**Bump-and-go bubble dinosaur: product brief**

**Who and why**
- A floor toy for children from three years. It roams, moves its limbs, lights up, roars and blows bubbles from its mouth.
- We supply a large toy brand that reopens terms every year. Assembly must stay simple, and new colours must not need new tooling.
- Volume: 100,000 a year.

**Play**
- Travels at 0.2 m/s or more on smooth indoor floors, and turns away from obstacles unaided.
- Blows at least 100 bubbles a minute on fresh cells, and still blows at 1.2 V a cell.
- Takes 40 ml of solution through the mouth. Overfilling or a fall must not wet the electrics.
- The mouth opens by hand and stays where it is set.
- A child may hold a moving limb without harm to the toy.

**Limits**
- 180 long, 130 wide and 240 mm high with the mouth shut.
- 550 g with cells, without solution.
- 4.5 V and at most 4.5 W running.

**Cells**
- Ordinary AA (LR6): 14.5 mm across, 49.2 to 50.5 mm long, pip at most 5.5 mm across, flat end at least 7 mm.
- Changed by an adult with a tool. A reversed cell must do no harm.
- Light and sound must work on the shop shelf before the AA cells are fitted, and play must not use up that supply.

**Strength and safety**
- 30 N by hand on the mouth.
- 110 N from a child leaning on the top of the head.
- 70 N pull on anything that can be gripped.
- Does not fall over on a 10° slope.
- ISO 8124-1 and IEC 62115.

---

**1. What the floor, the film and the child ask**

- The mass budget is 440 g with cells. The parts as sized come to about 500 g, or 4.9 N, so I work with that.
- A soap film across a 3.5 mm gap lets go at 2 × 0.025 N/m / 1.75 mm = 29 Pa. The fan must exceed this on weak cells.
- A 30 N push on the nose acts 90 mm ahead of the mouth's hinge: 2.7 N m.
- A push of 110 N along the crest leans forward. It tips the toy over its front wheels, as 34 N × 205 mm exceeds 105 N × 60 mm. The rear wheels lift, and the front axle takes 105 + 5 = 110 N. This is the hardest case for the drive. A leaning child would fall with it, so the shells carry a skid ahead of the turret. It passes 2.5 mm above the floor and meets it 35 mm ahead of the axle, once the toy has nodded by 4°. The crest is then 14 mm further forward and 4 mm higher, and the skid takes (34 × 209 − 105 × 46) / 35 = 65 N. The wheels keep the other 45 N, so the toy stands.

**2. Finding a way out without sensors**

One motor drives two wheels on a turret that swivels freely. When the toy is blocked, the drive torque swings the turret instead.

- A bumper switch with a reversing motor reacts only where the bumper reaches, and the nose, hands and feet all stand out in front.
- Steering with a second drive motor adds 0.4 A × 4.5 V = 1.8 W to a toy that already draws 4.3 W.

A 130-size motor gives 1 mN m at 9,000 rpm.

- The worm and 24-tooth wheel pass on about a third of the power: 1 × 24 / 3 = 8 mN m on the upright shaft.
- A 12-tooth pinion and 18-tooth crown gear make it 12 mN m at 250 rpm on the axle. On 20 mm tyres that is 0.26 m/s.
- With torque T in mN m on the shaft, the harder-worked tyre must hold 1.5T/20 + T/26 = 0.113T newtons. With half the weight on the pair and friction of 0.6, it slips at 0.73 N, so the turret swings at about 6.4 mN m, or 6.6 with the friction of its bearing. A full tank weighs 0.4 N more, mostly over this pair, and raises that to about 7.4. At rated speed the motor gives 8, of which the limbs take about 1; it gives more as it slows.

The turret carries the toy on the end of its 6.4 mm neck, where greased friction has a short lever. Its flange only keeps it in. The upright shaft has its own bearings in the drive case below and above its worm wheel and upper pinion, so the turret cannot rock them out of mesh.

**3. Four limbs from one shaft**

- A 36-tooth crown gear turns a cross shaft at 125 rpm. A crank of 4.3 mm throw at each end rocks a leg through 17°, and the same rocker moves the arm by a pin in a slotted lever. A separate arm drive would need two more cranks.
- The cranks sit on squares a quarter turn apart, so left and right differ.
- At motor stall the cross shaft would see 5 × 24 / 3 × 3 = 120 mN m, or 28 N at a crank pin. A three-armed acetal clutch is meant to let go at 30 mN m one way and 45 the other, which holds the pin to about 10 N in mid-stroke. Toward the ends of the stroke the crank's lever shortens and the force climbs; its peak on a held limb has to be worked out.

**4. A fresh film for every bubble**

- A ring that dips into a pool needs the solution in the head. That raises 40 g by some 85 mm and slops at each bump. I keep the tank in the belly and pump the solution up.
- One double-ended motor turns a 28 mm impeller directly, and a worm at its other end. Fan pressure follows speed squared, so sharing the drive motor would weaken the jet whenever the toy was blocked.
- The impeller's tip runs at 13.2 m/s. I estimate 97 Pa on fresh cells and 38 Pa at 1.2 V a cell.
- Gears reduce 61.5:1 to a two-roller pump and 67.7:1 to a wiper, which draws 133 films a minute. The rollers leave 0.95 mm for two tube walls of 0.75 mm, so the tube shuts.

**5. Keeping solution out of the body**

- The mouth's floor, rim and back wall are one vessel that laps over the shells. Its sump drains into the tank by a 9 × 5 mm tube.
- The tank breathes through a second tube that ends in the mouth above the rim. Surplus therefore leaves by the mouth.
- The tank is about 40 × 38 × 35 mm inside, some 50 ml after corners and draft. Its lid is welded on.
- The drive axle, wiper shaft and throat screws are stainless.

**6. A mouth that stays put, and trim that must not come off**

- The snout weighs about 35 g, some 45 mm ahead of its hinge: 15 mN m. A 2 mm foam ring under each hub, squeezed to 1.35 mm, holds it by friction.
- The hub caps' eight lugs stop it shut and 30° open. At 2.7 N m each takes about 48 N, or 19 MPa on the head's slots if they share evenly.
- Spikes and collar are moulded with the shells. Separate trim would be more to fit and more to pull off.
- The crest works a push switch. After 0.8 mm its flange lands on the shells, so the switch does not take the lean.

**7. Cells, plugs and wires**

- Three AA cells lie low under the rump. Two ribs 6.2 mm apart before each plus contact let a pip through and are meant to hold off the flat end of a reversed cell. As drawn they stand too little proud to do so surely.
- Three LR44 cells in the head feed light and sound in the shop. The slide switch connects them only at off.
- Each motor has its own resettable fuse.
- Each kind of lead has its own plug, by series or number of ways. Only motor and motor, or eye and eye, can be swapped.
- Most wires, 1.2 mm across, run through two forks in the left shell. None crosses a moving joint.

**8. Making 100,000 a year**

- *ABS, injection moulded:* shells with 1.7 mm walls, limbs, cases and trim. Each toe steps down from the one inside it, since grooves between them would be undercuts. The snout needs a slide for each hub. Colour changes with the resin.
- *Acetal and PA6, injection moulded:* gears, turret, rockers, levers and rollers. Most sliding pairs are unlike plastics, or plastic on steel.
- *PP and TPE, injection moulded:* impeller and drive wheels; tyres.
- *Steel wire, cold headed and knurled:* shafts and pins. Gears and wheels stop on shoulders or blind bores.
- *Spring steel strip, 0.3 mm, stamped and plated:* contacts.
- *Foam sheet, die cut:* friction rings.
- *Bought:* motors, speaker, switches, lamps, tubes, cells and 35 thread-forming screws. The board is FR4.

**9. Order of assembly**

1. Build the turret and axle. Close the drive case over motor, turret and cross shaft, then press on the cranks.
2. Weld the tank. Build the bubble unit, lay the tube round the rollers in their open race, screw on the lid, add mouth and tank, and try it wet.
3. Fit limbs, rear wheels and eyes to each shell.
4. Lay speaker, board, battery box, drive, window, bubble unit, button cells and switches in the left shell. Plug in the wires.
5. Close with the right shell and six screws.
6. Add visor, friction rings, snout, caps, AA cells and door.

**Service:** one captive screw opens the battery door. With snout and visor off, the six screws open the body.

**10. Check against the brief**

- *Size:* met; about 160 × 116 × 215 mm with the mouth shut.
- *Mass:* not yet shown. About 500 g is 50 g under the limit, but it is an estimate, and over my 440 g budget; a complete, wired toy must be weighed.
- *Supply and power:* 4.5 V met; (0.40 + 0.45 + 0.10) A × 4.5 V = 4.3 W, currents to be tested.
- *Speed:* 0.26 m/s at rated motor speed; to be tested.
- *Turning away:* about 7 mN m at rated motor speed, against 6.6 with the tank empty and 7.4 with it full. When full, the toy turns only once the motor slows and gives more; to be tested.
- *Bubbles:* 133 wipes a minute and 38 Pa against 29 on weak cells; yield to be tested.
- *Filling:* 40 ml met by the tank's volume. Flow through the filler, overfilling and falls to be tested.
- *Mouth holds its angle; held limbs:* to be tested.
- *Slope:* with the turret crosswise the toy leans onto an ankle fin at about 8°, which should hold it to 18°. To be tested.
- *30 N on the mouth:* 19 MPa at the lugs; to be tested.
- *110 N on the head:* by the sum in section 1 the skid stops the toy after 4°; to be tested. The axle has ends of 3 mm, as 2 mm would take 55 N × 4.3 mm / 0.785 mm³ = about 300 MPa, and soft 304 stainless yields at about 210. With a middle of 3.5 mm, even 110 N on one wheel gives 110 × 4.3 / 2.65 = 178 MPa at the end and 110 × 5.2 / 4.21 = 136 MPa in the bearing. A lean straight down puts 110 × 60 / 69 = 96 N on the rear wheels instead. Their pins sit only 3.5 mm deep in ABS, and the stress in that seat has to be worked out before release.
- *70 N pull:* spikes, collar and skid are part of the shells, but the seam runs through them; they, the limbs and the fitted trim are to be tested.
- *AA cells:* width met, as 14.5 mm cells lie in 14.7 mm saddles at 15.3 mm pitch; the door's screw needs a tool. Length is not shown: the longest cell can have as little as 0.1 mm to spare, so the box must grow, as below.
- *Shop supply:* missed in part. It works before the AA cells are fitted and is cut off while the toy is switched on, but pressing the crest at off still draws on it. A contact in the battery box, opened by an AA cell, must cut it off; that adds a switch and wiring.
- *Reversed cell:* missed as drawn. The ribs stand only 0.27 mm proud of the free contact, which has 0.13 mm of play in its slot. Tolerances can use up the 0.14 mm left, and a cell charged backwards can leak or burst, so the ribs must stand further out. A pip may be only 1 mm high, and the longest cell then fills 49.5 of the 49.6 mm between the ribs and the far wall. The box must therefore grow too; how far, with the shortest cells and pips still touching, has to be worked out.
- *Colours:* met; the same moulds serve every colour.
- *Volume and simple assembly:* not shown. With 35 screws and 18 wires, a trial build has to be timed, and the number of mould cavities worked out.
- *ISO 8124-1, IEC 62115:* to be tested.

Trade-offs I accept:

- The ankle fins pass 2.3 mm above the floor and the skid 2.5 mm, so rugs will drag, and the skid may catch on them.
- Nothing stops the blower when the mouth is shut; it must be opened first.
- The button cells have no hatch, so changing them means opening the body.

Open points, not yet in the model that follows:

- Ribs that stand further out, in a longer battery box: these hold up its release.
- Cut-off for the LR44 cells: this holds it up too, as the battery box is tooled with it.

design.py (build123d, millimetres) builds the pieces and their assembly, and ends with product, the parts list, where each made piece names the folder of its shop programs. Part 1 of 4:

FILE: design.py
"""Bump-and-go bubble dinosaur: a moulded floor toy with a swivelling drive, rocking limbs and a bubble blower in its head."""
import functools
import math
from bisect import bisect
from itertools import accumulate

from build123d import *


# Pieces that are drawn out of their moulds sideways lie in the side frame: x forward, y up, z out to the toy's right.
SIDE = Location(Plane.XZ)
RIGHT, LEFT = 1, -1
WALL, CASE_WALL, LIMB_WALL = 1.7, 1.3, 1.5
LINE_WIDTH, LINE_DEPTH = 0.6, 0.35
LEAD_IN, SOCKET_LEAD_IN = 0.3, 0.6  # chamfers of bores, and of all that meets out of sight as the body closes

# Skins. A row: x and height of its two ends on the centre plane, half width, where the widest line lies, fullness at each end.
TORSO = ((4.5, 66.5, 4.5, 66.5, 0, 0.5, 2.2, 2.2), (11, 62, 0, 57.5, 12, 0.5, 2.2, 2.2), (18.5, 57.5, 7, 40, 21.5, 0.5, 2.2, 2.4),
         (27.5, 56, 22, 24, 30, 0.5, 2.2, 2.7), (35.5, 57, 45, 11.5, 35.5, 0.5, 2.3, 3.4), (40.5, 60.5, 78, 7.5, 40, 0.48, 2.4, 4),
         (44, 65, 121.5, 9.5, 43.5, 0.48, 2.5, 3.5), (46.5, 72, 144, 32.5, 44.5, 0.47, 2.6, 3.15), (48.5, 82, 144.5, 66, 44.5, 0.45, 2.6, 2.7),
         (50.5, 95, 135, 92, 43, 0.46, 2.5, 2.6), (54, 110, 124.5, 110, 39.5, 0.48, 2.5, 2.6), (58, 123, 114, 123, 35, 0.48, 2.5, 2.4),
         (66, 134, 101, 134, 22, 0.48, 2.4, 2.3))
HEAD = ((33.5, 168, 33.5, 168, 0, 0.52, 2.1, 2.2), (37.5, 187, 38, 148.5, 19, 0.52, 2.1, 2.2), (49, 201.5, 50.5, 134.5, 33, 0.55, 2.1, 2.3),
        (68.5, 208, 70, 124.5, 39.5, 0.55, 2.1, 2.4), (89, 207.5, 91.5, 120, 39.5, 0.56, 2.1, 2.6), (108, 198.5, 113, 121, 34, 0.6, 2, 2.5),
        (126, 180.5, 130.5, 126.5, 26, 0.61, 2, 2.3), (141, 158, 142, 133, 14.5, 0.56, 2, 2.2), (146, 143, 146, 143, 0, 0.56, 2, 2.2))
SNOUT = ((163, 173, 163, 173, 0, 0.51, 2.3, 2.2), (155, 196.5, 156.5, 152.5, 26, 0.51, 2.3, 2.2), (137.5, 210.5, 139, 139, 38, 0.53, 2.3, 2.3),
         (116.5, 213, 118, 127.5, 42.5, 0.55, 2.3, 2.4), (94.5, 208.5, 95.5, 119, 43.6, 0.56, 2.4, 2.6), (68, 201, 68, 109.5, 44.6, 0.56, 2.5, 2.7))

# Snout and mouth
HINGE, SNOUT_OPEN, SNOUT_PULL = (73, 146.5), 30, 22
HUB_D, HUB_IN, HUB_FLOOR, HUB_OUT, CHEEK_OUT = 31, 43, 45.1, 47.4, 42.7
CAP_D = 19.8
SPIGOT_D, SPIGOT_IN, CAP_SEAT, LUG_R, LUG_W = 12, 41.4, 43.4, 8, 3  # the cap's spigot and its four stop lugs
FOAM_D, FOAM_BORE, FOAM_T, FOAM_FLOOR = 27, 18, 2, 41.65  # self-adhesive friction ring of closed-cell EVA, squeezed by a third
HUB_RAMP = (2.6, 1.1)  # width and height of the ramp on which a hub rides up onto its ring
LIP, LIP_SLOPE = (91, 146.5), 5.5
SNOUT_EDGE = ((73, 160.5), (83, 165.5, 12), (96.7, 184, 30), (102, 234))
NOSTRIL = (140, 195.5, 31.5)
JAW_CUT, JAW_TOP, THROAT_X, THROAT_T, GUM_LEDGE = 143.5, 145, 109, 1.8, 0.6
# The mouth's floor, rim and back wall are one vessel that laps over the shells. It fills the tank through its sump, and the tank breathes through a port
# above its rim, so that what is too much, or runs out in a fall, leaves by the mouth
SUMP_X, SUMP_D, SUMP_FLOOR, TRAY_FLOOR, DRAIN_Z, VENT_Z = 117, 10, 129.6, 137, 131.7, 149
# Teeth: place, heading, width, thickness, length
UPPER_TEETH = ((102.2, 39.4, -5, 9, 1.6, 4.6), (117.4, 36.8, -13.5, 12.5, 2.2, 6.6), (132, 31, -29, 15, 2.6, 7.8), (144, 21.2, -51, 15.5, 2.6, 8.5), (151, 7.7, -76, 14.5, 2.6, 8))
LOWER_TEETH = ((115.3, 28, -21, 7, 2, 3), (124.3, 23.7, -27, 10, 2, 4.3), (134, 16.9, -42, 11, 2, 5), (140.6, 6.3, -72, 10.5, 2, 5))
JAW_GUM = ((109, 27.8), (123, 21.8), (132.7, 15.1), (138.5, 5.7), (139.5, 0))
SNOUT_GUM = ((96, 39.6), (106, 37.8), (117, 35.1), (131, 29.3), (142.5, 20), (149, 7.3), (149.9, 0))

# Trim
VISOR = ((49.5, 164.5, 6), (62, 163, 20), (85, 171, 4), (92.5, 193, 5), (81.8, 205, 4), (81.8, 216), (45.5, 216), (45.3, 184, 30))
VISOR_T, VISOR_BED, VISOR_BARB = 1.2, 1.3, 0.8
VISOR_SLOT, VISOR_SLOT_AT, VISOR_BARBS, VISOR_DIMPLE = (20, 1.6, 1.9), 11.5, (4.8, 18.2), (46.3, 47.5, 3.5)  # the slot's length and width, and the strip below it that snaps under two barbs
EYE, EYE_D, EYE_WELL_D, EYE_FLOOR, EYE_H, EYE_TILT, EYE_TURN = (66.5, 184.5), 15.5, 22, 23.5, 8.8, 29, 106
CREST, CREST_R, CREST_H, CREST_SEAT, CREST_TRAVEL, CREST_FREE = (58, 205.5, 108), 10.3, 10, -5, 0.8, 0.3
CREST_FLANGE = (CREST_SEAT - CREST_FREE - 1.05, CREST_SEAT - CREST_FREE + 0.05)  # its free play keeps the shell from holding the switch down
CREST_STOP = CREST_FLANGE[0] - CREST_TRAVEL  # the flange lands on the shells before the switch bottoms
# Spikes and collar are part of the shells
SPIKES = ((38.8, 189.5, 154), (33.5, 170, 178), (49, 86, 172), (41.5, 63, 137), (23, 56.5, 84))
SPIKE_R, SPIKE_H, SPIKE_FOOT = 8.3, 8.3, -6
COLLAR, COLLAR_R, COLLAR_RINGS = ((58, 124, 0), (59.3, 123.5, 12), (62.3, 122, 23), (67.5, 119.7, 31), (74.5, 117, 35.8)), 4.3, (0.28, 0.42, 0.57, 0.72, 0.88)
WINDOW = ((13, 55.5, 30), (21, 60.5, 8), (30, 61.5, 2), (30, 74.5, 3), (19, 81.5, 4), (13, 107.5, 6))
WINDOW_PEAR = ((0, 94), (5.5, 91), (8.5, 84), (12, 77.5), (19.5, 72.5), (20.5, 66.5), (13, 62), (0, 60.5))
WINDOW_RIBS, WINDOW_BACK = ((75, 10), (68, 9)), 122.5
WINDOW_LEDGE, WINDOW_LEDGE_IN = ((132.6, 63, 0.6), (130, 72, 0.6)), 29.2  # the window is cemented to the left shell, and a ledge of the right one backs its rim

# Panel lines of the shells, in the side frame; they run from corner to corner (x, y, radius)
BODY_LINES = (((43, 68.3), (59.5, 68.8, 9), (66.8, 90.8, 9), (81, 94, 14), (92.3, 90, 2.5), (100, 98.5)), ((114, 75.3), (121.2, 73, 1), (122.5, 68, 1), (138, 67)),
              ((43, 66.7), (56.8, 61, 2.5), (49.3, 51.7, 2.5), (37, 59.3)))
SHOULDER_MARK = ((112, 103.3), 25, 141, 182, 1.2)  # centre, radius, angles, half width
BODY_LOOPS = (((44, 90, 1.6), (59.5, 85.5, 1.6)), ((120.4, 65, 1.7),))
HEAD_LINES = (((34, 151), (38.5, 151.2, 5), (45, 156.2)), ((51.4, 152.6), (49, 150, 1), (52.3, 144.8, 1), (60, 140.3)), ((86, JAW_CUT), (THROAT_X - 1, JAW_CUT)))
HEAD_RIBS = (((43.5, 165), (46.5, 160), (53.5, 156.5)), ((40, 164), (43.5, 157), (52.5, 152)))
SOUND_SLOTS = (((80.5, 89.8), (72, 87.5), (65.5, 81)), ((80.5, 86), (75, 84.3), (70.5, 80.5)))

# Screws of the shells: x, height, depth of the pilot hole
SHELL_SCREWS = ((41.8, 169, 18), (128.5, 130.5, 9), (10.3, 50.5, 13), (142, 45.5, 10), (102.8, 193.6, 11))
RUMP_SCREW, POST_SPIGOT, POST_SEAT = (41.3, 63, 5.6), 1.2, 3.2
SHELL_POSTS = (*SHELL_SCREWS, RUMP_SCREW)
PILOT_23, PILOT_26, CLEAR_23, CLEAR_26 = 1.85, 2.1, 2.5, 2.8  # holes for thread-forming screws of 2.3 and 2.6

# Limbs. Outlines are measured from the pivot, with the leg at the back of its stroke.
HIP, SHOULDER = (96.5, 66.5), (107, 106)
LEG_IN, ARM_IN, LIMB_GAP, COVER_T, SCREW_SINK = 33, 29, 0.5, 1.5, 1.8
LEG_RECESS = ((97, 66.5, 19.6), (74, 83, -8), (78, 58, 14.6), (55, 48, -8), (62, 28.5, 12), (64, -8, 8), (175, -8, 8), (175, 52.5, 8), (119.5, 60.6, -2.4))
ARM_RECESS = ((107, 106.5, 13), (104, 88.5, -4), (121.5, 95.5, 13), (160, 106, 16), (150, 120, 6))
KNEE, ANKLE, ANKLE_DISC = (-19.3, -7.5), (-3.6, -38.6), (-3.5, -40)
KNEE_D, ANKLE_D, LINK_RING_D, BIG_DISC_D, SMALL_DISC_D = 24.4, 40, 16, 16.6, 11
ANKLE_OUT, LINK_IN, LINK_T, DISC_T = 54, 55.6, 2.2, 1.6
THIGH = ((16.3, 6.2, 16.3, 6.2, 0, 0.5, 2.3, 2.3), (7.7, 15.4, 16.6, -6.5, 15.5, 0.5, 2.9, 2.3), (-6.3, 15.9, 6.5, -16, 21, 0.5, 3.1, 2.4),
         (-16.5, 7.8, -8, -17.2, 20.5, 0.5, 2.7, 2.4), (-22.5, 0.5, -17, -16, 16, 0.5, 2.3, 2.3))
SPUR = ((-41.5, -36, -41.5, -36, 0, 0.5, 2.2, 2.2), (-37, -30.5, -37, -41, 7.5, 0.5, 2.2, 2.2), (-29, -27.3, -29, -44, 11.5, 0.5, 2.2, 2.2), (-16, -29.5, -16, -44, 12.5, 0.5, 2.2, 2.2))
# Each toe steps down from the one inside it, where the grooves between them would be undercuts
TOES = (((56.3, -43, 56.3, -43, 0, 0.5, 2.6, 2.6), (48, -27.3, 48, -58, 7.5, 0.5, 2.6, 2.6), (34, -19.3, 34, -66, 10.5, 0.52, 2.6, 2.6), (18, -21, 18, -66, 12, 0.54, 2.6, 2.6), (2, -29, 2, -64, 12, 0.5, 2.6, 2.6)),
        ((52.3, -47, 52.3, -47, 0, 0.5, 3.2, 3.2), (46.5, -31.5, 46.5, -61, 11.8, 0.5, 3, 3), (33, -23.7, 33, -69, 14.5, 0.5, 2.8, 2.8), (17, -26.5, 17, -69, 15, 0.5, 2.8, 2.8), (3, -33, 3, -66, 14, 0.5, 2.8, 2.8)),
        ((43.5, -50, 43.5, -50, 0, 0.5, 3.4, 3.4), (39, -35.5, 39, -64, 15, 0.5, 3.2, 3.2), (28.5, -29.3, 28.5, -71, 18.3, 0.5, 3, 3), (16, -33.5, 16, -71, 18, 0.5, 3, 3), (1, -39, 1, -68, 16.5, 0.5, 3, 3)))
SOLE = ((51, -50, 51, -50, 0, 0.5, 3, 3), (46, -39, 46, -62, 9.5, 0.5, 3, 3), (37, -36, 37, -66, 13.2, 0.5, 3, 3), (26, -36, 26, -68, 13.5, 0.5, 3, 3))
SOLE_TIP, SOLE_SLOPE, TOE_LIFT, TOE_NOTCHES = (51.4, -49.3), 7.5, (3.7, 3.7, 0), ((34, -21.5), (32, -27.3), (28, -33))
SHIN, SHIN_OUT, FIN, FIN_OUT = ((-19.5, -19.5, 9.8), (-9, -30, 11)), 47.5, (-4.5, -54, 20), (46.5, 48.5)
THIGH_LINE, THIGH_RIVET = ((-10.4, 2.7), (-1.3, 10, 1.2), (9.8, -8, 10), (16, -11)), (-5.5, 1.6, 1.6)
SHIN_LINE, SPUR_LINE = ((-25.8, -19.3), (-25, -23.6, 4), (-20.9, -27.3)), ((-28.4, -29), (-28.6, -33, 3), (-31, -36))
LINK_GROOVES, LINK_SEAT_W = (16.3, 20.4, 24.5), 4.4  # from the knee
LEG_SCREWS = ((40.3, -38, 9), (-3.6, -47, 16))  # x, height, depth of the pilot hole
ELBOW, ELBOW_D, ELBOW_OUT, HAND_OUT, FINGER_OUT = (22.2, 4.7), 22, 46.3, 41, 34.2
UPPER_ARM = ((0, 0, 9.6), (14.5, -3.3, 11.6))
ARM_LINES = (((0.5, 5.4), (7.6, 12.6)), ((5, 2.2), (10.3, 4.3)), ((-0.5, -5.4), (-1.5, -11)), ((-5.2, -1.5), (-11, -3.2)), ((6.5, -11.5), (13.5, -13), (21.5, -9.6)))
HAND = ((18, 12), (27, 8), (34.3, 15.5), (36.3, 11.2), (42.8, 6.8), (45.6, 10.3, 2.5), (44, 19, 8), (40.5, 24.6, 3), (25, 26.6, 7))
HAND_ROOM = ((18, 12, 2), (27, 8, 2), (34.6, 15.8), (37.3, 11, 2), (45.6, 10.3, 2.5), (44, 19, 8), (40.5, 24.6, 3), (25, 26.6, 7))
ARM_SCREWS = ((29.3, 19.3, 9),)
PIVOT_BOSS_D, HIP_PILOT, SHOULDER_PILOT = 5, 14, 11  # each lever's screw passes through the cover into the limb

# Floor drive
TURRET_X, SKIRT_D, SKIRT_FOOT, SKIRT_TOP, SUMP_FOOT = 118, 43, 5.2, 20.5, 3.2
MODULE, BACKLASH, SHAFT_D, STOUT_D, PLAY, CLOSE_PLAY = 0.5, 0.1, 2, 3, 0.15, 0.1
# Shafts and pins are knurled at each pressed seat, which adds 0.15 to these grips; they are drawn plain
GRIP, ABS_GRIP = 0.06, 0.02
PRESS_D, RUN_D = SHAFT_D - GRIP, SHAFT_D + PLAY
WORM_R, WORM_LENGTH, WORM_FLOOR, DRIVE_WHEEL_TEETH, PINION_TEETH, AXLE_CROWN_TEETH, CRANK_CROWN_TEETH = 2.5, 8.5, 0.9, 24, 12, 18, 36
AXLE_Z, TYRE_D, RIM_D, TYRE_IN, TYRE_W, AXLE_RIB_Y, TURRET_SCREW_X, TURRET_BOSS_Z = 10, 20, 16, 10.5, 5, 7.8, 14, 11
AXLE_D, AXLE_SHOULDER, AXLE_CROWN_HUB = 3.5, AXLE_RIB_Y + 0.9, (3.2, AXLE_RIB_Y - 0.85)
# The upright shaft runs in the case below and above its gears. The turret swivels on that shaft and carries the toy on the end of its neck;
LOWER_BEARING, TOP_BEARING, BEARING_TONGUE = (29.1, 31.7), (40.2, 42.6), 1.5
NECK_D, NECK_FOOT, NECK_TOP, CASE_FOOT, FLANGE_D, TURRET_FREE = 6.4, 19.1, LOWER_BEARING[0] - 0.05, 22.9, 11, 0.4
MOTOR_Z, MOTOR_FACE, MOTOR_TIP, CROSS_Z, CRANK_IN, CRANK_OUT, CROWN_HUB = 35, -7.6, 9.5, 47, 21, 26.2, -1
MOTOR_OUT = WORM_R + MODULE * DRIVE_WHEEL_TEETH / 2
PINION_R = MODULE * PINION_TEETH / 2
WHEEL_FACE, CROWN_ROOT, CROWN_T, FOOT_PINION_Z, SHAFT_POINT = 1.2, PINION_R + 1.25 * MODULE, 1.3, 13.6, 0.25
TURRET_GROOVE = (SKIRT_TOP + CASE_WALL, CASE_FOOT + CASE_WALL + TURRET_FREE)
# A shaft: where it starts, then the diameter and the end of each step. Every pressed part stops on a shoulder, and no bore passes a knurl of its own size
UPRIGHT_SHAFT = (FOOT_PINION_Z, (SHAFT_D, NECK_FOOT - 0.2), (STOUT_D, LOWER_BEARING[1] + 0.1), (SHAFT_D, TOP_BEARING[1] + 0.4))
DRIVE_AXLE = (-TYRE_IN - TYRE_W, (STOUT_D, -AXLE_SHOULDER), (AXLE_D, AXLE_CROWN_HUB[0] - 1), (AXLE_D + 1, AXLE_CROWN_HUB[0]), (AXLE_D, AXLE_SHOULDER), (STOUT_D, TYRE_IN + TYRE_W))
MOTOR_TAGS = ((-2, 6.2, -27.6), (2, 6.2, -27.6))
DRIVE_ROOM = ((10.8, 24.2, 2), (10.8, 57.8, 10), (-10.8, 57.8, 10), (-10.8, 43), (-38, 43, 1), (-38, 27, 1), (-9, 27), (-9, 24.2, 1))
DRIVE_DEPTH = {RIGHT: 9, LEFT: 19}
DRIVE_EARS, DRIVE_PEGS = ((-33, 46.8), (14.6, 29), (-14.4, 47)), ((-29, 35), (5, 31))
REAR_AXLE, REAR_WHEEL_D, REAR_WHEEL_W, REAR_WHEEL_IN, GUARD_IN, GUARD_OUT = (49.2, 10), 20, 2.8, 29.6, 33.2, 37.8
WHEEL_PIN = (GUARD_OUT - 9.1, (STOUT_D, GUARD_OUT - 1.1))
GUARD = ((38.5, 23.3, 4.5), (45.5, 0, 6), (64.5, 14.8, 3.2), (56, 24.3, 9))
# A push on the crest tips the toy onto a skid ahead of the turret: its outline, the room inside it, and its half width
SKID, SKID_ROOM, SKID_OUT = ((143, 2.5, 2.5), (157, 2.5, 3), (143, 40, 1.5), (139.5, 40, 1.5)), ((144.6, 4.2, 0.8), (154.5, 4.2, 1.3), (144.9, 30), (142.5, 26)), 12

# Limb drive
LEG_SWING, LEG_MID, ARM_MID, ROCKER_ARM, PIN_D = 8.5, 9, -8, 19.2, 4
ROCKER_IN, ROCKER_OUT, LEVER_IN, LEVER_OUT = 26.6, 29, 23.2, 25.6
HIP_PEG_D, HIP_KEY, ARM_PEG_D, ARM_KEY, KEY_LENGTH = 12, 8.4, 11, 7.7, 3.2
# The limbs' clutch: three arms spring along the shaft, and their noses lie in 45 degree notches in the back of the crown gear, which they push into mesh.
# It lets go at 30 mN m one way and 45 the other, ten times what the limbs ask
CLUTCH_R, CLUTCH_ARMS, CLUTCH_NOTCHES, CLUTCH_BITE, CLUTCH_ARM_W, CLUTCH_ARM_T, CLUTCH_SPAN, CLUTCH_NOSE = 6.8, 3, 15, 0.9, 2, 1, 90, 0.3
CROWN_BACK = CROWN_ROOT + CROWN_T
CLUTCH = (CROWN_BACK + CLUTCH_BITE + 0.3, DRIVE_DEPTH[RIGHT] - CLOSE_PLAY)
SPIDER_SEAT_D, CRANK_SQUARE, CRANK_KEY = 3.3, 2.2, 4  # the square ends set the cranks a quarter turn apart
CROSS_SHAFT = (-CRANK_IN - CRANK_KEY, (STOUT_D, CROWN_BACK + CLOSE_PLAY), (4.5, CLUTCH[0]), (SPIDER_SEAT_D, CLUTCH[1] - 0.1), (STOUT_D, CRANK_IN + CRANK_KEY))
# With a leg turned against the stop in its shell, the rocker's flared slot lies over the coned crank pin
PIN_CONE, SLOT_FLARE, ROCKER_STOP = 1.4, 0.8, (18, 7.4)
CROSS = (TURRET_X, CROSS_Z)
THROW = round(math.dist(HIP, CROSS) * math.sin(math.radians(LEG_SWING)), 1)

# Bubble unit (x to the toy's left, y up, z forward along the nozzle)
# The jet runs 14 over the tips of the lower teeth and 20 under those of the open snout, which lets a bubble of 28 pass
NOZZLE = (92, 164)
BUBBLE = Location(Plane.YZ) * Pos(0, NOZZLE[1], NOZZLE[0])
# The impeller gives 97 Pa at 9000 rpm, and 38 Pa on cells that are down to 1.2 V; the film between the ring's bore and its hub blows off at 29
FAN_X, FAN_Y, FAN_D, SCROLL_H, SCROLL_MOUTH, INLET_D, RISER_DEPTH, DUCT_D, DUCT_END, FAN_MOTOR_FACE, PUMP_WHEEL_Y = 14, -13, 28, 10.2, -4, 15, 9, 10.6, 28, -6.4, 26
FAN_HUB, FAN_SHAFT_END = 2.4, -35.5
PUMP_WHEEL_TEETH, PUMP_PINION_TEETH, PUMP_TEETH, WIPER_TEETH = 20, 13, 40, 44
GEAR_FRONT, GEAR_BACK, GEAR_FLOOR, RACE_FLOOR = -18.2, -20.6, -21, -26.6
# A roller shuts the tube's two walls of 0.75 from fold to fold, also with all play taken up; its edges are only broken
RACE_R, ROLLER_D, ROLLER_ORBIT, ROLLER_PIN_D, TUBE_Z, DELIVERY = 8, 4.7, 4.7, 2.2, -24.3, (-23, 4)
ROLLER_EDGE = 0.1
FEED_TUBE, FILLER_TUBE, VENT_TUBE, HOSE_GRIP, SPIGOT_LENGTH = (3.5, 2), (9, 5), (5, 3), 0.9, 5  # outside and bore; the filler's thick wall keeps it open in its bend
WORM_WHEEL_PIN, PUMP_PIN, ROTOR_HUB = (GEAR_FLOOR - 1.2, (SHAFT_D, 4.6)), (RACE_FLOOR - 1.2, (SHAFT_D, -12.9)), RACE_FLOOR + 0.2
CASE_POSTS, PUMP_POSTS, THROAT_POSTS = ((-17, 9), (27.2, 6), (-3.5, 31)), ((-17, 9), (13, 15)), ((-26, -3), (26, -3))
BUBBLE_PLATE = ((-29, -21.5, 1), (30.5, -21.5, 1), (30.5, 14, 2), (23.3, 23.5, 3), (19.2, 32, 1.5), (2, 34.5, 6), (-7, 34.5, 3), (-20.5, 14, 2), (-20.5, 1, 1), (-29, 0.5, 2))
BUBBLE_TONGUES = ((-17, 30.5, -29), (10, 30.5, -20.5))  # height, and the plate's edge at left and right
RING_D, RING_FACE, FILM_D, FILM_HUB_D, FEED_PORT, WIPER_SEAT_D = 23.2, DUCT_END + 1.5, 11, 4, (-4.8, 8.3), 1.5
# The collar behind the ring's hub and the shoulder before it keep the wiper within 0.15 of the ring
WIPER_SHAFT = (GEAR_FLOOR - CASE_WALL, (WIPER_SEAT_D, GEAR_FRONT), (SHAFT_D, DUCT_END - 1), (3, DUCT_END - 0.05), (SHAFT_D, RING_FACE + 0.1), (WIPER_SEAT_D, RING_FACE + 3))
NOZZLE_BACK, NOZZLE_ROOM, NOZZLE_FACE = THROAT_X - NOZZLE[0] + THROAT_T, RING_FACE + 2.4, 37
TANK, TANK_FOOT, TANK_TOP = ((82, -20.5, 5), (125.2, -20.5, 9), (125.2, 20.5, 9), (82, 20.5, 5)), 59.8, 96.3
WELD_RIDGE, WELD_RIDGE_LAND = 0.3, 0.1  # the energy director on the tank's rim: its height, and the land between its flanks
TANK_RIM = TANK_TOP - WELD_RIDGE
TANK_TONGUES, TANK_SOCKET, FILLER, SUCTION, VENT = (91, 116), 21.2, (86.5, 0), (88, 11), (96.5, -12)
TONGUE_W, TONGUE_T, SOCKET_D = 4.6, 2.2, 5.4

# Electrics
# The door is flat, and so hangs 2 below the round belly at its edges
BOX, BOX_LENGTH, BOX_WIDTH, BOX_ROOF, CELL_PITCH, CELL_Z, DOOR_SCREW_X = (65.5, 9.1), 49, 56.8, 15, 15.3, 7.5, -34.5
BOX_TONGUES, BOX_TONGUE_W = (-10, 20), 4.8  # they stand before and behind the cells' weight, and fill their sockets
DOOR_TAB_W, DOOR_HOOK_Y, HOOK_UNDER, DOOR_SEAT, DOOR_BOSS = 14, 15, 1.3, 12.2, 13.6
DOOR_SCREW_LENGTH, WAIST_D, WAIST_LENGTH = 12, 1.6, 6.4  # the thread cuts its way through the door, which then holds the screw by its waist
DOOR_SLOPE = ((-26, 4.6), (-40.5, 12.6))  # the tab lies flush with the tail
AA_LENGTH, AA_D, AA_PIP, LR44_D, LR44_H = 50.3, 14.3, 1.2, 11.6, 5.4  # IEC LR6 and LR44
CONTACT_T, CONTACT_SLOT, CONTACT_W, CONTACT_GAP, CONTACT_FOOT, CONTACT_TOP, CONTACT_LUG, BARB = 0.3, 0.45, 11.6, 1.85, -7, 7.4, (2.6, 5.6), ((0, 3.5), (0.3, 3.5), (0, 5.5))
# Each leaf presses on AA cells from the shortest (49.2) to the longest (50.5); it is drawn free, into the cell
LEAF_W, LEAF_ROOT, LEAF_TIP, LEAF_SLOT, LEAF_ANGLE, LEAF_R, LEAF_K, LUG_HOLE, LUG_HOLE_IN = 5, -5.8, 2.4, 0.6, 18, 1.2, 0.43, 1.2, 1.5
# Two ribs stand proud of each plus leaf: the pip of an LR6 cell passes between them, and they are meant to hold off the flat end of a reversed cell, but do not yet stand far enough out to do so surely
POLE_RIB_GAP, POLE_RIB_W, POLE_RIB_T, POLE_RIB_FOOT, POLE_RIB_RAMP = 6.2, 2.2, 2, 4.5, 25
# A joint of the button cells lies in line with the slit in the back of the head, through which the shop's pull tab goes
TAB_SLIT = 157
HOLDER, HOLDER_EARS = (53.5, TAB_SLIT + LR44_H / 2), (-14, 14)
# Switches: width, length and height of the body, and the tags, which stand out behind through a notch on the seam
SWITCH, SWITCH_TRAVEL, SWITCH_BODY, SWITCH_TOP, SWITCH_TAGS = (12.8, 32.8, 223), 3, (5.8, 11.6, 5.4), -3.6, (-3, 0, 3)
TACT_BODY, TACT_TOP, TACT_TAGS, PLUNGER_D, PLUNGER_OUT, TAG_ROW, TAG_LENGTH = (6, 6, 3.5), -7, (-1.5,), 3.4, 4.5, 1.25, 2.6
# Forks in the left shell grip the leads two abreast, clear of the seam: place and turn
WIRE_FORKS, WIRE_D, FORK_MOUTH, FORK_FLOOR = {"neck": (66, 112, 0), "tail": (38, 43, 90)}, 1.2, 2, 10
SPEAKER, SPEAKER_D, SPEAKER_SEAT, LED_LEGS = (71.5, 90), 27, 26, 4
BOARD, BOARD_SIZE, BOARD_OUT, BOARD_T, BOARD_CORNER = (64, 49), (28, 44), 16, 1.6, 3
BOARD_HOLES, BOARD_HOLE_D = ((0, -18.3), (0, 18.3)), 2.7
# JST plugs: place of pin 1, series and ways. Each kind of lead has a plug of its own, with its wires on pins 1 and 2
PLUG_X, PLUG_PITCH = 9.8, {"PH": 2, "EH": 2.5, "XH": 2.5}
PLUGS = {"supply": (-PLUG_X, -16.5, "XH", 2), "speaker": (-PLUG_X, -8, "EH", 2), "demo cells": (-PLUG_X, 0.5, "XH", 3), "demo button": (-PLUG_X, 11, "PH", 4),
         "drive motor": (PLUG_X, -13, "PH", 2), "bubble motor": (PLUG_X, -5, "PH", 2), "left eye": (PLUG_X, 3, "PH", 3), "right eye": (PLUG_X, 12, "PH", 3)}


# ---------------------------------------------------------------- outlines and plain forms

def polar(r, angle, at=(0, 0)):
    return (at[0] + r * math.cos(math.radians(angle)), at[1] + r * math.sin(math.radians(angle)))


def bearing(a, b):
    return math.degrees(math.atan2(b[1] - a[1], b[0] - a[0]))


def crossing(a, ra, b, rb):
    """The point at ra from a and rb from b, to the right of the line from a to b."""
    d = math.dist(a, b)
    return polar(ra, bearing(a, b) - math.degrees(math.acos((ra * ra + d * d - rb * rb) / (2 * ra * d))), a)


def joined(runs):
    """A closed wire from corners, each one point or the three points of an arc."""
    edges = []
    for run, after in zip(runs, runs[1:] + runs[:1]):
        edges += [Edge.make_three_point_arc(*run)] if len(run) == 3 else []
        edges.append(Edge.make_line(run[-1], after[0]))
    return Wire(edges)


def corners(points):
    """An outline through corners (x, y, radius), anticlockwise; called with a size, it grows by that much."""
    def outline(grow=0):
        runs = []
        for i, p in enumerate(points):
            come, go = bearing(points[i - 1], p), bearing(p, points[(i + 1) % len(points)])
            turn = (go - come + 180) % 360 - 180
            out, slant, way = come + turn / 2 - 90, math.cos(math.radians(turn / 2)), math.copysign(1, turn)
            tip = polar(grow / slant, out, p)
            if len(p) == 2:
                runs.append([tip])
                continue
            r = way * max(p[2] + way * grow, 0.1)
            centre = polar(-r / slant, out, tip)
            runs.append([polar(r, a, centre) for a in (come - 90, out, go - 90)])
        return joined(runs)
    return outline


def belt(circles):
    """An outline round circles (x, y, radius), anticlockwise; a negative radius is a hollow."""
    def outline(grow=0):
        if len(circles) == 1:
            return Wire.make_circle(circles[0][2] + grow, Plane(origin=circles[0][:2]))
        normals = [bearing(a, b) - math.degrees(math.acos((a[2] - b[2]) / math.dist(a[:2], b[:2]))) for a, b in zip(circles, circles[1:] + circles[:1])]
        runs = []
        for i, c in enumerate(circles):
            turn = (normals[i] - normals[i - 1]) % 360 - 360 * (c[2] < 0)
            runs.append([polar(c[2] + grow, normals[i - 1] + turn * k / 2, c) for k in range(3)])
        return joined(runs)
    return outline


def oblong(x0, x1, y0, y1, *radius):
    return corners([(x, y, *radius) for x, y in ((x0, y0), (x1, y0), (x1, y1), (x0, y1))])


def bow(centre, r, start, end, half):
    """A slot along an arc."""
    def outline(grow=0):
        h = half + grow
        sides = [[polar(r + way * h, a, centre) for a in (start, (start + end) / 2, end)] for way in (1, -1)]
        caps = [(sides[0][k], polar(h, a + turn, polar(r, a, centre)), sides[1][k]) for k, a, turn in ((0, start, -90), (2, end, 90))]
        return Wire([Edge.make_three_point_arc(*arc) for arc in (*sides, *caps)])
    return outline


def mirrored(half):
    """The corners of a symmetric outline, from those on its +x side."""
    return (*half, *((-p[0], *p[1:]) for p in reversed(half) if p[0]))


def slab(outline, z0, z1, draft=0.6, grow=0):
    """The outline raised from z0 to z1, narrowing by its draft."""
    if not draft:
        return Solid.extrude(Face(Pos(0, 0, z0) * outline(grow)), (0, 0, z1 - z0))
    return Solid.make_loft([Pos(0, 0, z0) * outline(grow), Pos(0, 0, z1) * outline(grow - abs(z1 - z0) * math.tan(math.radians(draft)))], ruled=True)


def block(x0, x1, y0, y1, z0, z1, draft=0.6):
    return slab(oblong(*sorted((x0, x1)), *sorted((y0, y1))), z0, z1, draft)


def peg(at, d, z0, z1, draft=0.6):
    """A round boss or hole of diameter d at z0, narrowing to z1."""
    base, height = Plane(origin=(*at[:2], z0), x_dir=(1, 0, 0), z_dir=(0, 0, z1 - z0)), abs(z1 - z0)
    return Solid.make_cone(d / 2, d / 2 - height * math.tan(math.radians(draft)), height, base) if draft else Solid.make_cylinder(d / 2, height, base)


def pilot(at, d, mouth, floor):
    """A drafted hole for a thread-forming screw, of diameter d where the screw bites."""
    return peg(at, d + 0.06, mouth, floor)


def lead_in(at, d, mouth, toward, size=LEAD_IN):
    """The chamfer at the mouth of a hole."""
    return peg(at, d + 2 * size, mouth, mouth + math.copysign(size + 0.1, toward - mouth), 45)


def bore(at, d, mouth, end):
    """A plain hole with a lead-in."""
    return [peg(at, d, mouth, end, 0), lead_in(at, d, mouth, end)]


def waisted(at, d, z0, z1):
    """A long bearing, made by two drafted pins that meet in its middle."""
    return [*(peg(at, d, (z0 + z1) / 2, z, -0.6) for z in (z0, z1)), *(lead_in(at, d + 0.01 * abs(z1 - z0), *ends) for ends in ((z0, z1), (z1, z0)))]


def nosed(at, d, z0, z1, nose, slope=45, draft=0.6):
    """A peg with a coned end."""
    neck = z1 - math.copysign(nose, z1 - z0)
    return peg(at, d, z0, neck, draft) + peg(at, d - 2 * abs(neck - z0) * math.tan(math.radians(draft)), neck, z1, slope)


def tongue(length, z0, width=TONGUE_W):
    """A flat tongue with a tapered end, from x = -3 to its tip; it goes into a round socket of a shell."""
    half, neck, tip = width / 2, 0.75 * length, width / 2 - length / 6
    return slab(corners(((-3, -half), (neck, -half), (length, -tip), (length, tip), (neck, half), (-3, half))), z0, z0 + TONGUE_T, 0)


def spigot(at, size, root, way):
    """The coned spigot that a hose of that size is pushed on, and the hole to cut through it and the wall behind it."""
    d, tip = size[1] + HOSE_GRIP, root + way * SPIGOT_LENGTH
    return nosed(at, d, root, tip, 0.8, 15, 0.5), peg(at, d - 1.95, tip, root - 2.2 * way, 0.55)


def pad(outline, z0, z1, edge, wall=0, bevel=False):
    """A drafted slab with a round or bevelled top edge; with a wall, the room inside it."""
    body = slab(outline, z0, z1 - wall, 1.5, -wall)
    rim = body.faces().sort_by(Axis.Z)[-1].edges()
    return body if edge - wall < 0.3 else body.chamfer(edge - 0.6 * wall, None, rim) if bevel else body.fillet(edge - wall, rim)


def stroke(points, width=LINE_WIDTH):
    """The face of a line of that width along a smooth curve."""
    curve = Edge.make_spline([Vector(*p) for p in points])
    steps = [k / (3 * len(points)) for k in range(3 * len(points) + 1)]
    a, b = ([curve @ t + (curve % t).cross(Vector(0, 0, way * width / 2)) for t in steps] for way in (1, -1))
    return Face(Wire([Edge.make_spline(a), Edge.make_line(a[-1], b[-1]), Edge.make_spline(b[::-1]), Edge.make_line(b[0], a[0])]))


def kinked(points, width=LINE_WIDTH):
    """The face of a line of that width from corner to corner."""
    return Face(bent_line([(x, y, 0, *radius) for x, y, *radius in points]).offset_2d(width / 2))


def loop(outline, width=LINE_WIDTH):
    return Face(outline(width / 2), [outline(-width / 2)])


def raised(faces, z0, z1):
    return [Solid.extrude(Pos(0, 0, z0) * face, (0, 0, z1 - z0)) for face in faces]


def less(solids, *tools):
    """What is left of each solid outside the tools."""
    return [piece for solid in solids for piece in Compound(ShapeList([solid.cut(*tools)]).solids()).solids()]


def on_seam(x, up, angle):
    """A place on the centre plane, in the side frame: z points out of the shell at that angle, x to the right."""
    return Location(Plane(origin=(x, up, 0), x_dir=(0, 0, 1), z_dir=(*polar(1, angle), 0)))


def dome(r, z0, z1, foot=None):
    """A blunt horn from radius r at z0 to its tip at z1, with a drafted skirt down to foot."""
    h, skirt = z1 - z0, [] if foot is None else [(r + 0.012 * (z0 - foot), 0, foot)]
    curve = Edge.make_spline([(r, 0, z0), (0.74 * r, 0, z0 + 0.52 * h), (0.4 * r, 0, z0 + 0.88 * h), (0, 0, z1)], [(-0.15, 0, 1), (-1, 0, 0)])
    rest = [(0, 0, z1), (0, 0, z0 if foot is None else foot), *skirt, (r, 0, z0)]
    return Solid.revolve(Face(Wire([curve, *(Edge.make_line(a, b) for a, b in zip(rest, rest[1:]))])), 360, Axis.Z)


# ---------------------------------------------------------------- sculpted skins

def between_rows(rows, steps):
    """Rows at the given steps along a smooth curve through the listed ones; a row without width is a rounded tip."""
    def extended(r):
        ends = [[2 * u - v for u, v in zip(end, near)] if end[4] else [*near[2:4], *near[:2], -near[4], *near[5:]] for end, near in ((r[0], r[1]), (r[-1], r[-2]))]
        return [ends[0], *r, ends[1]]
    knots = rows
    for _ in range(30):
        full = extended(knots)
        knots = [[k + r - (a + 4 * k + b) / 6 if i != 4 or row[4] else 0 for i, (r, a, k, b) in enumerate(zip(row, *full[n:n + 3]))] for n, row in enumerate(rows)]
    full, out = extended(knots), []
    for s in steps:
        n = min(int(s), len(rows) - 2)
        t = s - n
        weights = ((1 - t) ** 3, 3 * t ** 3 - 6 * t * t + 4, -3 * t ** 3 + 3 * t * t + 3 * t + 1, t ** 3)
        out.append([sum(w * v for w, v in zip(weights, column)) / 6 for column in zip(*full[n:n + 4])])
    return out


def arch(row, count, draft):
    """Points at even steps over one row, from the centre plane out and back to it."""
    ax, ay, bx, by, half, mid, *fullness = row
    span, fine = math.hypot(bx - ax, by - ay), []
    lean = min(math.tan(math.radians(draft)) * half / span, 0.1)
    for k in range(241):
        c, s, n = math.cos(k * math.pi / 240), abs(math.sin(k * math.pi / 240)) * (k < 240), fullness[k > 120]
        r = (abs(c) ** n + s ** n) ** (-1 / n)
        f = mid - c * r * ((mid if c > 0 else 1 - mid) - lean * s * r)
        fine.append(Vector(ax + (bx - ax) * f, ay + (by - ay) * f, half * s * r))
    run = [0, *accumulate((b - a).length for a, b in zip(fine, fine[1:]))]
    spots = [(bisect(run, s := run[-1] * k / count) - 1, s) for k in range(1, count)]
    return [fine[0], *(fine[i] + (fine[i + 1] - fine[i]) * ((s - run[i]) / (run[i + 1] - run[i])) for i, s in spots), fine[-1]]


def nostril(p):
    """How far the snout's skin is raised at p: a dimple in a soft rim."""
    r = (p - Vector(*NOSTRIL)).length
    return 1.5 * math.exp(-((r - 8.3) / (3 if r < 8.3 else 3.8)) ** 2) - 2.4 * math.exp(-(r / 5.6) ** 3)


@functools.cache
def net(rows, draft):
    """The skin's points, each with its outward normal and its way across the row."""
    per_row, count = {SNOUT: (11, 52), TORSO: (4, 22), HEAD: (4, 18)}.get(rows, (4, 12))
    first, last = 0.06 * (not rows[0][4]), len(rows) - 1 - 0.06 * (not rows[-1][4])
    steps = [first + (last - first) * k / (per_row * (len(rows) - 1)) for k in range(per_row * (len(rows) - 1) + 1)]
    out = []
    for row, near in zip(between_rows(rows, steps), between_rows(rows, [s + 0.01 for s in steps])):
        points, line = arch(row, count, draft), []
        chord = (points[-1] - points[0]).normalized()
        for k, (p, q) in enumerate(zip(points, arch(near, count, draft))):
            edge = (k == 0) - (k == count)
            across = chord * math.tan(math.radians(draft)) + Vector(0, 0, edge) if edge else points[k + 1] - points[k - 1]
            line.append((p, across.cross(q - p).normalized(), across.normalized()))
        out.append(line)
    way = math.copysign(1, out[len(out) // 2][count // 2][1].Z)
    return [[(p, n * way, across) for p, n, across in line] for line in out]


@functools.cache
def skin(rows, depth=0, both=False):
    """The solid that lies that deep under a skin: the half beyond the centre plane, or both halves."""
    grid, curves = net(rows, 0 if rows is SNOUT else 1.5), []
    for i, line in enumerate(grid):
        points = [p + n * ((nostril(p) if rows is SNOUT else 0) - depth) for p, n, _ in line]
        points[0], points[-1] = (Vector(p.X, p.Y, 0) for p in (points[0], points[-1]))
        ways = [line[k][2] for k in (0, -1)]
        if i in (0, len(grid) - 1):
            flat = (points[-1] - points[0]).cross(Vector(0, 0, 1)).normalized()
            points, ways = [p - flat * (p - points[0]).dot(flat) for p in points], [w - flat * w.dot(flat) for w in ways]
        ways = [w * (a - b).length for w, a, b in zip(ways, (points[0], points[-1]), (points[1], points[-2]))]
        curves.append(Wire([Edge.make_spline(points, ways, parameters=list(range(len(points))), scale=False)]))
    face = Shell.make_loft(curves).face()
    ends, seams = (face.edges().sort_by(lambda e: abs((e @ 0.5).Z))[k:k + 2] for k in (2, 0))
    if both:
        faces = [face, face.mirror(Plane.XY), *(Face(Wire([e, e.mirror(Plane.XY)])) for e in ends)]
    else:
        chords = [Edge.make_line(e @ 0, e @ 1) for e in ends]
        faces = [face, Face(Wire([*seams, *chords])), *(Face(Wire([e, c])) for e, c in zip(ends, chords))]
    return Solid(Shell(faces)).fix()


def engraved(faces, rows, depth=LINE_DEPTH):
    """Cutters for shallow lines or beds that follow a skin."""
    return less(raised((Sketch() + faces).faces(), -1, 60), skin(rows, depth, True))


def half_width(rows, at):
    return max(point.Z for point, _ in skin(rows).find_intersection_points(Axis((*at, 0), (0, 0, 1))))


def embossed(faces, rows, height):
    """Low ribs that follow a skin."""
    return [piece for solid in raised(faces, 1, 60) for piece in (solid & skin(rows, -height)).solids()]


# ---------------------------------------------------------------- shells

ALONG = Location(Plane(origin=(0, 0, 0), x_dir=(0, 0, -1), z_dir=(1, 0, 0)))  # in the side frame: x across, y up, z forward
UPRIGHT = Location(Plane(origin=(0, 0, 0), x_dir=(1, 0, 0), z_dir=(0, 1, 0)))  # x forward, y across, z up
window_outline = corners(mirrored(WINDOW))
TANK_LID_MID = TANK_TOP + TONGUE_T / 2
BOX_LID_MID = BOX[1] + BOX_ROOF + CASE_WALL - TONGUE_T / 2


def window_prism(grow):
    return ALONG * slab(window_outline, 150, 116, -0.6, grow - 0.2)


def lugs(z0, z1, wider=0, longer=0, draft=0.6):
    """The two crossed bars that make a hub cap's four lugs."""
    return [Rot(0, 0, turn) * block(-LUG_R - longer, LUG_R + longer, -LUG_W / 2 - wider, LUG_W / 2 + wider, z0, z1, draft) for turn in (0, 90)]


def spike(depth):
    """The half of a spike that lies in one shell, that deep under its surface."""
    return dome(SPIKE_R - depth, -0.8, SPIKE_H - depth, SPIKE_FOOT) & block(0, 20, -20, 20, -20, 20, 0)


def collar_frame(t, beyond=0):
    """A place on the collar: x points out of the neck, z along the collar."""
    path, down = Edge.make_spline([Vector(*p) for p in COLLAR]), (Vector(*COLLAR[-1][:2]) - Vector(*COLLAR[0][:2])).cross(Vector(0, 0, 1))
    along = path % t if t else Vector(0, 0, 1)
    return Location(Plane(origin=path @ t + along * beyond, x_dir=down.cross(along), z_dir=along))


def collar_section(r, foot=6):
    """Half round, with flanks that flare by 10 degrees into the neck."""
    flank = r / math.cos(math.radians(10)) + foot * math.tan(math.radians(10))
    return joined([[polar(r, a) for a in (-80, 0, 80)], [(-foot, flank)], [(-foot, -flank)]])

def collar(depth):
    """The half of the collar that lies in one shell, that deep under its surface; it closes in a round end."""
    r = COLLAR_R - depth
    stations = [*((k / 8, r, 0) for k in range(9)), *((1, *polar(r, a)) for a in (25, 50, 75))]
    return Solid.make_loft([collar_frame(t, beyond) * collar_section(radius) for t, radius, beyond in stations])


def visor_edge(along, up):
    """A point on the visor, measured from its lower edge."""
    slope = bearing(VISOR[1], VISOR[2])
    return polar(up, slope + 90, polar(along, slope, VISOR[1]))


def visor_barb(along):
    """A ramp on the visor's bed, with its catch below."""
    _, width, strip = VISOR_SLOT
    profile = ((strip + 0.1, VISOR_BED + 0.4), (strip + 0.1, VISOR_T - VISOR_BARB), (strip + 0.35, VISOR_T - VISOR_BARB), (strip + width - 0.1, VISOR_BED - 0.1), (strip + width - 0.1, VISOR_BED + 0.4))
    return Solid.make_loft([Wire.make_polygon([(*(at := visor_edge(along + way * 2.7, up)), half_width(HEAD, at) - depth) for up, depth in profile]) for way in (-1, 1)], ruled=True)


@functools.cache
def shell_form(side):
    """A half of body and head as the mould's cavity shapes it, before it is hollowed."""
    with BuildPart() as form:
        add([skin(TORSO), skin(HEAD)])
        add(block(THROAT_X - 0.03, 160, JAW_CUT - 0.03, 215, -1, 45, -0.55), mode=Mode.SUBTRACT)
        # Panel lines, ribs and the collar's socket
        add(engraved([*map(kinked, BODY_LINES), *(loop(belt(c)) for c in BODY_LOOPS), loop(bow(*SHOULDER_MARK))], TORSO), mode=Mode.SUBTRACT)
        add(engraved([*map(kinked, HEAD_LINES), *(stroke(c, 1.6) for c in HEAD_RIBS)], HEAD), mode=Mode.SUBTRACT)
        add(embossed([Face(belt(((*COLLAR[-1][:2], COLLAR_R + 3.2),))())], TORSO, 0.9))
        # Collar with its rings, and the spikes with their marks
        rings = [collar_frame(t) * (block(0, 6, -6, 6, 0, 0.5, 0) - Solid.extrude(Face(Pos(0, 0, -1) * collar_section(COLLAR_R - 0.2)), (0, 0, 2))) for t in COLLAR_RINGS]
        horn = spike(0).cut(*less(horn_marks(4.5)[:1], dome(SPIKE_R - 0.2, -0.8, SPIKE_H - 0.2, SPIKE_FOOT)))
        add([collar(0).cut(*rings), *(on_seam(*at) * horn for at in SPIKES)])
        # Beds of visor and eye, and the visor's barbs
        add(engraved([Face(corners(VISOR)())], HEAD, VISOR_BED), mode=Mode.SUBTRACT)
        add([visor_barb(along) for along in VISOR_BARBS])
        add([peg(EYE, EYE_WELL_D, EYE_FLOOR, 45, -1), peg(EYE, EYE_D + 0.2, EYE_FLOOR - 0.5, 30, 0), peg(EYE, 3.05, 18, 30, 0)], mode=Mode.SUBTRACT)
        # Cheek boss, with seats for the friction ring and the cap's spigot
        add(peg(HINGE, HUB_D - 1, CHEEK_OUT, 0, -0.8))
        add([*raised([Face(belt(((*HINGE, FOAM_D / 2 + 0.2),))(), [belt(((*HINGE, FOAM_BORE / 2 - 0.1),))()])], FOAM_FLOOR, 45), peg(HINGE, SPIGOT_D + 0.2, SPIGOT_IN, 45, 0),
             *(Pos(*HINGE) * bar for bar in lugs(SPIGOT_IN, 45, 0.06, 0.1, 0)), pilot(HINGE, PILOT_23, SPIGOT_IN + 0.1, 33)], mode=Mode.SUBTRACT)
        # Limb recesses and their bearings
        add([slab(belt(LEG_RECESS), LEG_IN - LIMB_GAP, 50, -1.5), slab(belt(ARM_RECESS), ARM_IN - LIMB_GAP, 50, -1.5)], mode=Mode.SUBTRACT)
        add([*bore(HIP, HIP_PEG_D + 0.3, LEG_IN - LIMB_GAP, 27), *bore(SHOULDER, ARM_PEG_D + 0.3, ARM_IN - LIMB_GAP, 23)], mode=Mode.SUBTRACT)
        add(pad(corners(GUARD), 0, GUARD_OUT, 1.8))  # rear wheel's guard
        add(pad(corners(SKID), 0, SKID_OUT, 0.8))
        if side == RIGHT:
            add([hole for s in SHELL_POSTS for hole in (peg(s, 5.3, POST_SEAT, 40, -0.6), peg(s, CLEAR_26, -1, 4, 0))], mode=Mode.SUBTRACT)
        else:
            add(raised([stroke(s, 1.6) for s in SOUND_SLOTS], 30, 50), mode=Mode.SUBTRACT)
    return form.part


def flat(place):
    """A place on the centre plane, in the side frame: y points out of the shell."""
    return Pos(*place[:2]) * Rot(0, 0, place[2] - 90)


def nest(size, top, tags):
    """Ribs that cradle half of a switch: the two ends, the back with a notch for the tags, and a stop at its side."""
    width, length, height = size
    end, back = length / 2 + 0.1, top - height - 0.05
    comb = ((-end - 1.1, back - 1.1), (end + 1.1, back - 1.1), (end + 1.1, top - 0.3), (end, top - 0.3), (end, back), (0.55, back), (0.55, top - 1), (-0.55, top - 1), (-0.55, back), (-end, back),
            (-end, top - 0.3), (-end - 1.1, top - 0.3))
    mouth = slab(oblong(-end, end, back, top + 1), -0.01, 0.9, 35, 0.5)
    return slab(corners(comb), 0, 32, -0.6).cut(block(-end + 0.2, end - 0.2, back + 0.04, top, -1, width / 2 + 0.1, 0), mouth, block(tags[0] - 0.9, tags[-1] + 0.9, back - 2, back + 0.5, -1, TAG_ROW + 0.8, 0))


def wire_fork():
    gap = oblong(-WIRE_D, WIRE_D, -3, 3)
    return block(-4, 4, -0.6, 0.6, FORK_MOUTH, 45, -0.6).cut(slab(gap, FORK_FLOOR, 0, -0.6), slab(gap, FORK_MOUTH, FORK_MOUTH + 1.6, 35, 1.1))


@functools.cache
def shell_room(side):
    """All that the mould's core takes out of that half: the hollow with its openings, less its ribs, posts and sockets."""
    # Sockets that hold the units between the halves: place, mouth and floor
    sockets = [((TURRET_X + x, up), DRIVE_DEPTH[side] + CASE_WALL + 0.1, LEG_IN - 2.4) for x, up in DRIVE_PEGS] + [((x, TANK_LID_MID), TANK_SOCKET, floor) for x, floor in zip(TANK_TONGUES, (45, ARM_IN - 2.4))]
    sockets += [((NOZZLE[0] - TONGUE_T / 2, NOZZLE[1] + up), abs(edges[side == RIGHT]) + 0.1, 45) for up, *edges in BUBBLE_TONGUES]
    sockets += [((BOX[0] + x, BOX_LID_MID), BOX_WIDTH / 2 + 0.2, LEG_IN - 1.7) for x in BOX_TONGUES]
    with BuildPart() as room:
        add([skin(TORSO, WALL), skin(HEAD, WALL), peg(HINGE, HUB_D - 1 - 2 * WALL, SPIGOT_IN - 1.5, 0, -0.8)])
        add([collar(WALL), *(on_seam(*at) * spike(WALL) for at in SPIKES), slab(corners(SKID_ROOM), 0, SKID_OUT - WALL)])
        # Walls behind the recesses and beds
        add([slab(belt(LEG_RECESS), LEG_IN - LIMB_GAP - WALL, 50, -1.5, WALL), slab(belt(ARM_RECESS), ARM_IN - LIMB_GAP - WALL, 50, -1.5, WALL)], mode=Mode.SUBTRACT)
        add(engraved([Face(corners(VISOR)(1.2))], HEAD, VISOR_BED + WALL), mode=Mode.SUBTRACT)
        add([peg(EYE, EYE_WELL_D + 2.8, EYE_FLOOR - WALL, 45, -1), peg(HIP, HIP_PEG_D + 3, ROCKER_OUT + 0.15, 35, -1), peg(SHOULDER, ARM_PEG_D + 3, LEVER_OUT + 0.15, 31, -1),
             peg(HINGE, 5, 34, 45, -1)], mode=Mode.SUBTRACT)
        # Posts, sockets and cradles, the crest's seat, and the rocker's stop
        crest_seat = block(-CREST_R - 2.7, CREST_R + 2.7, CREST_STOP - CASE_WALL, 3, 0, 32, -0.6) - block(-TACT_BODY[1] / 2 - 0.6, TACT_BODY[1] / 2 + 0.6, -12, CREST_STOP + 0.6, -1, 33, 0.6)
        stop = polar(ROCKER_STOP[1], bearing(HIP, CROSS) + LEG_SWING + 90, polar(ROCKER_STOP[0], bearing(HIP, CROSS) + LEG_SWING, HIP))
        add([*(peg(s, 7.7 if side == RIGHT else 5.2, 0, 45, -0.6) for s in SHELL_POSTS), *(peg(at, SOCKET_D + 2.4, z, 45, -0.6) for at, z, _ in sockets), peg(stop, 3, ROCKER_IN, LEG_IN, -0.6),
             flat(SWITCH) * nest(SWITCH_BODY, SWITCH_TOP, SWITCH_TAGS), flat(CREST) * nest(TACT_BODY, TACT_TOP, TACT_TAGS), flat(CREST) * crest_seat], mode=Mode.SUBTRACT)
        holes = [piece for at, z, floor in sockets for piece in (peg(at, SOCKET_D, z - 0.1, floor) & skin(HEAD if at[1] > JAW_TOP - 10 else TORSO, WALL + 0.2)).solids()]
        holes += [lead_in(at, SOCKET_D, z, floor, SOCKET_LEAD_IN) for at, z, floor in sockets]
        if side == RIGHT:
            holes += [hole for s in SHELL_POSTS for hole in bore(s, 5.4, 0, POST_SPIGOT)]
        else:
            posts = [((BOARD[0] + x, BOARD[1] + y), BOARD_OUT, 14) for x, y in BOARD_HOLES] + [((HOLDER[0], HOLDER[1] + y), 8.8, 14) for y in HOLDER_EARS]
            ring = peg(SPEAKER, SPEAKER_D + 2.6, SPEAKER_SEAT - 3, 48, -0.6) - peg(SPEAKER, SPEAKER_D + 0.2, 20, SPEAKER_SEAT, 0) - peg(SPEAKER, SPEAKER_D - 1.4, 20, 50)
            add([ring, *(peg(at, 4.6, z, 45, -0.6) for at, z, _ in posts), *(Pos(x, up) * Rot(0, 0, turn) * wire_fork() for x, up, turn in WIRE_FORKS.values())], mode=Mode.SUBTRACT)
            holes += [*(pilot(at, PILOT_23, z - 0.1, z + deep) for at, z, deep in posts), *(pilot(s, PILOT_26, 0, s[2]) for s in SHELL_POSTS)]
        add(holes)
        # The ledge on which the battery door's hooks lie, and the openings on the seam
        x0, x1 = BOX[0] - BOX_LENGTH / 2 - 0.3, BOX[0] + BOX_LENGTH / 2 + 0.3
        add(block(x1 - 1, x1 + 3, 5, BOX[1] + HOOK_UNDER - 0.35, 0, 28, -0.6), mode=Mode.SUBTRACT)
        add([block(x0, x1, 0, BOX_LID_MID + 1.5, BOX_WIDTH / 2 + 0.2, -1, -0.6), peg(REAR_AXLE, REAR_WHEEL_D + 1.4, GUARD_IN, -1, -1), *bore(REAR_AXLE, STOUT_D - ABS_GRIP, GUARD_IN, WHEEL_PIN[1][1]),
             UPRIGHT * slab(belt(((BOX[0] + DOOR_SCREW_X + 1, 0, DOOR_TAB_W / 2 + 0.3), (BOX[0] - 10, 0, DOOR_TAB_W / 2 + 0.3))), 0, BOX_LID_MID + 2, 0),
             UPRIGHT * peg((TURRET_X, 0), SKIRT_D + 2, 0, 26, 0)])
        add([window_prism(0) & block(121, 160, 0, 200, -1, 50, 0), block(30, 38, TAB_SLIT - 0.6, TAB_SLIT + 0.6, -1, 3.6, 1),
             on_seam(*SWITCH) * block(-3.2, 3.2, -3.45 - SWITCH_TRAVEL / 2, 3.45 + SWITCH_TRAVEL / 2, -3, 3, 0), on_seam(*CREST) * peg((0, 0), 2 * CREST_R + 0.5, CREST_SEAT - 0.3, 3, 0),
             on_seam(*CREST) * peg((0, 0), 2 * CREST_R + 2.8, CREST_STOP, CREST_SEAT + 0.05, 0)])
        if side == RIGHT:
            add([slab(belt(WINDOW_LEDGE), WINDOW_LEDGE_IN, 45, -0.6), slab(belt(WINDOW_LEDGE), WINDOW_LEDGE_IN, WINDOW_LEDGE_IN - SOCKET_LEAD_IN, 25)], mode=Mode.SUBTRACT)
    return room.part


def shell_spigots():
    """The left posts' ends, which locate the right half."""
    return [nosed(s, 5.2, 0, -POST_SPIGOT, 0.4, 40) - pilot(s, PILOT_26 + 0.04, -1.9, 1) for s in SHELL_POSTS]


def make_right_shell():
    with BuildPart() as shell:
        add(shell_form(RIGHT))
        add(shell_room(RIGHT), mode=Mode.SUBTRACT)
    return shell.part


def make_left_shell():
    with BuildPart() as shell:
        add(shell_form(LEFT))
        add(shell_room(LEFT), mode=Mode.SUBTRACT)
        add(shell_spigots())
        mirror(about=Plane.XY, mode=Mode.REPLACE)
    return shell.part


# ---------------------------------------------------------------- snout and mouth

LIP_PLANE = Pos(*LIP) * Rot(0, 0, LIP_SLOPE) * UPRIGHT * Pos(-LIP[0], 0)  # z = 0 is the snout's lower edge
PULL_FRAME = Pos(*HINGE) * Rot(0, 0, SNOUT_PULL) * ALONG  # z is the way that the snout leaves its core


def snout_trim(grow=0):
    """What lies behind and under the snout's edges."""
    return slab(corners(((20, 90), (190, 90), polar(100, LIP_SLOPE, LIP), polar(-18, LIP_SLOPE, LIP), *SNOUT_EDGE, (20, SNOUT_EDGE[-1][1]))), -60, 60, 0, grow)


def between_hubs():
    """The room between the hubs' inner faces, which lean with the pull."""
    return PULL_FRAME * Pos(0, 0, -20) * slab(oblong(-HUB_IN - 0.2, HUB_IN + 0.2, -30, 30), 0, 45)


def hub_ramps():
    """The lead-in on the rear half of each hub's inner rim."""
    (wide, high), r = HUB_RAMP, HUB_D / 2 + 0.1
    section = Face(Wire.make_polygon([(0, y, z) for y, z in ((r - wide - 1, HUB_IN - high / wide), (r + 0.5, HUB_IN - high / wide), (r + 0.5, HUB_IN + high * (1 + 0.5 / wide)))]))
    ramp = Pos(*HINGE) * Rot(0, 0, SNOUT_PULL + 5) * Solid.revolve(section, 170, Axis.Z)
    return [ramp, ramp.mirror(Plane.XY)]
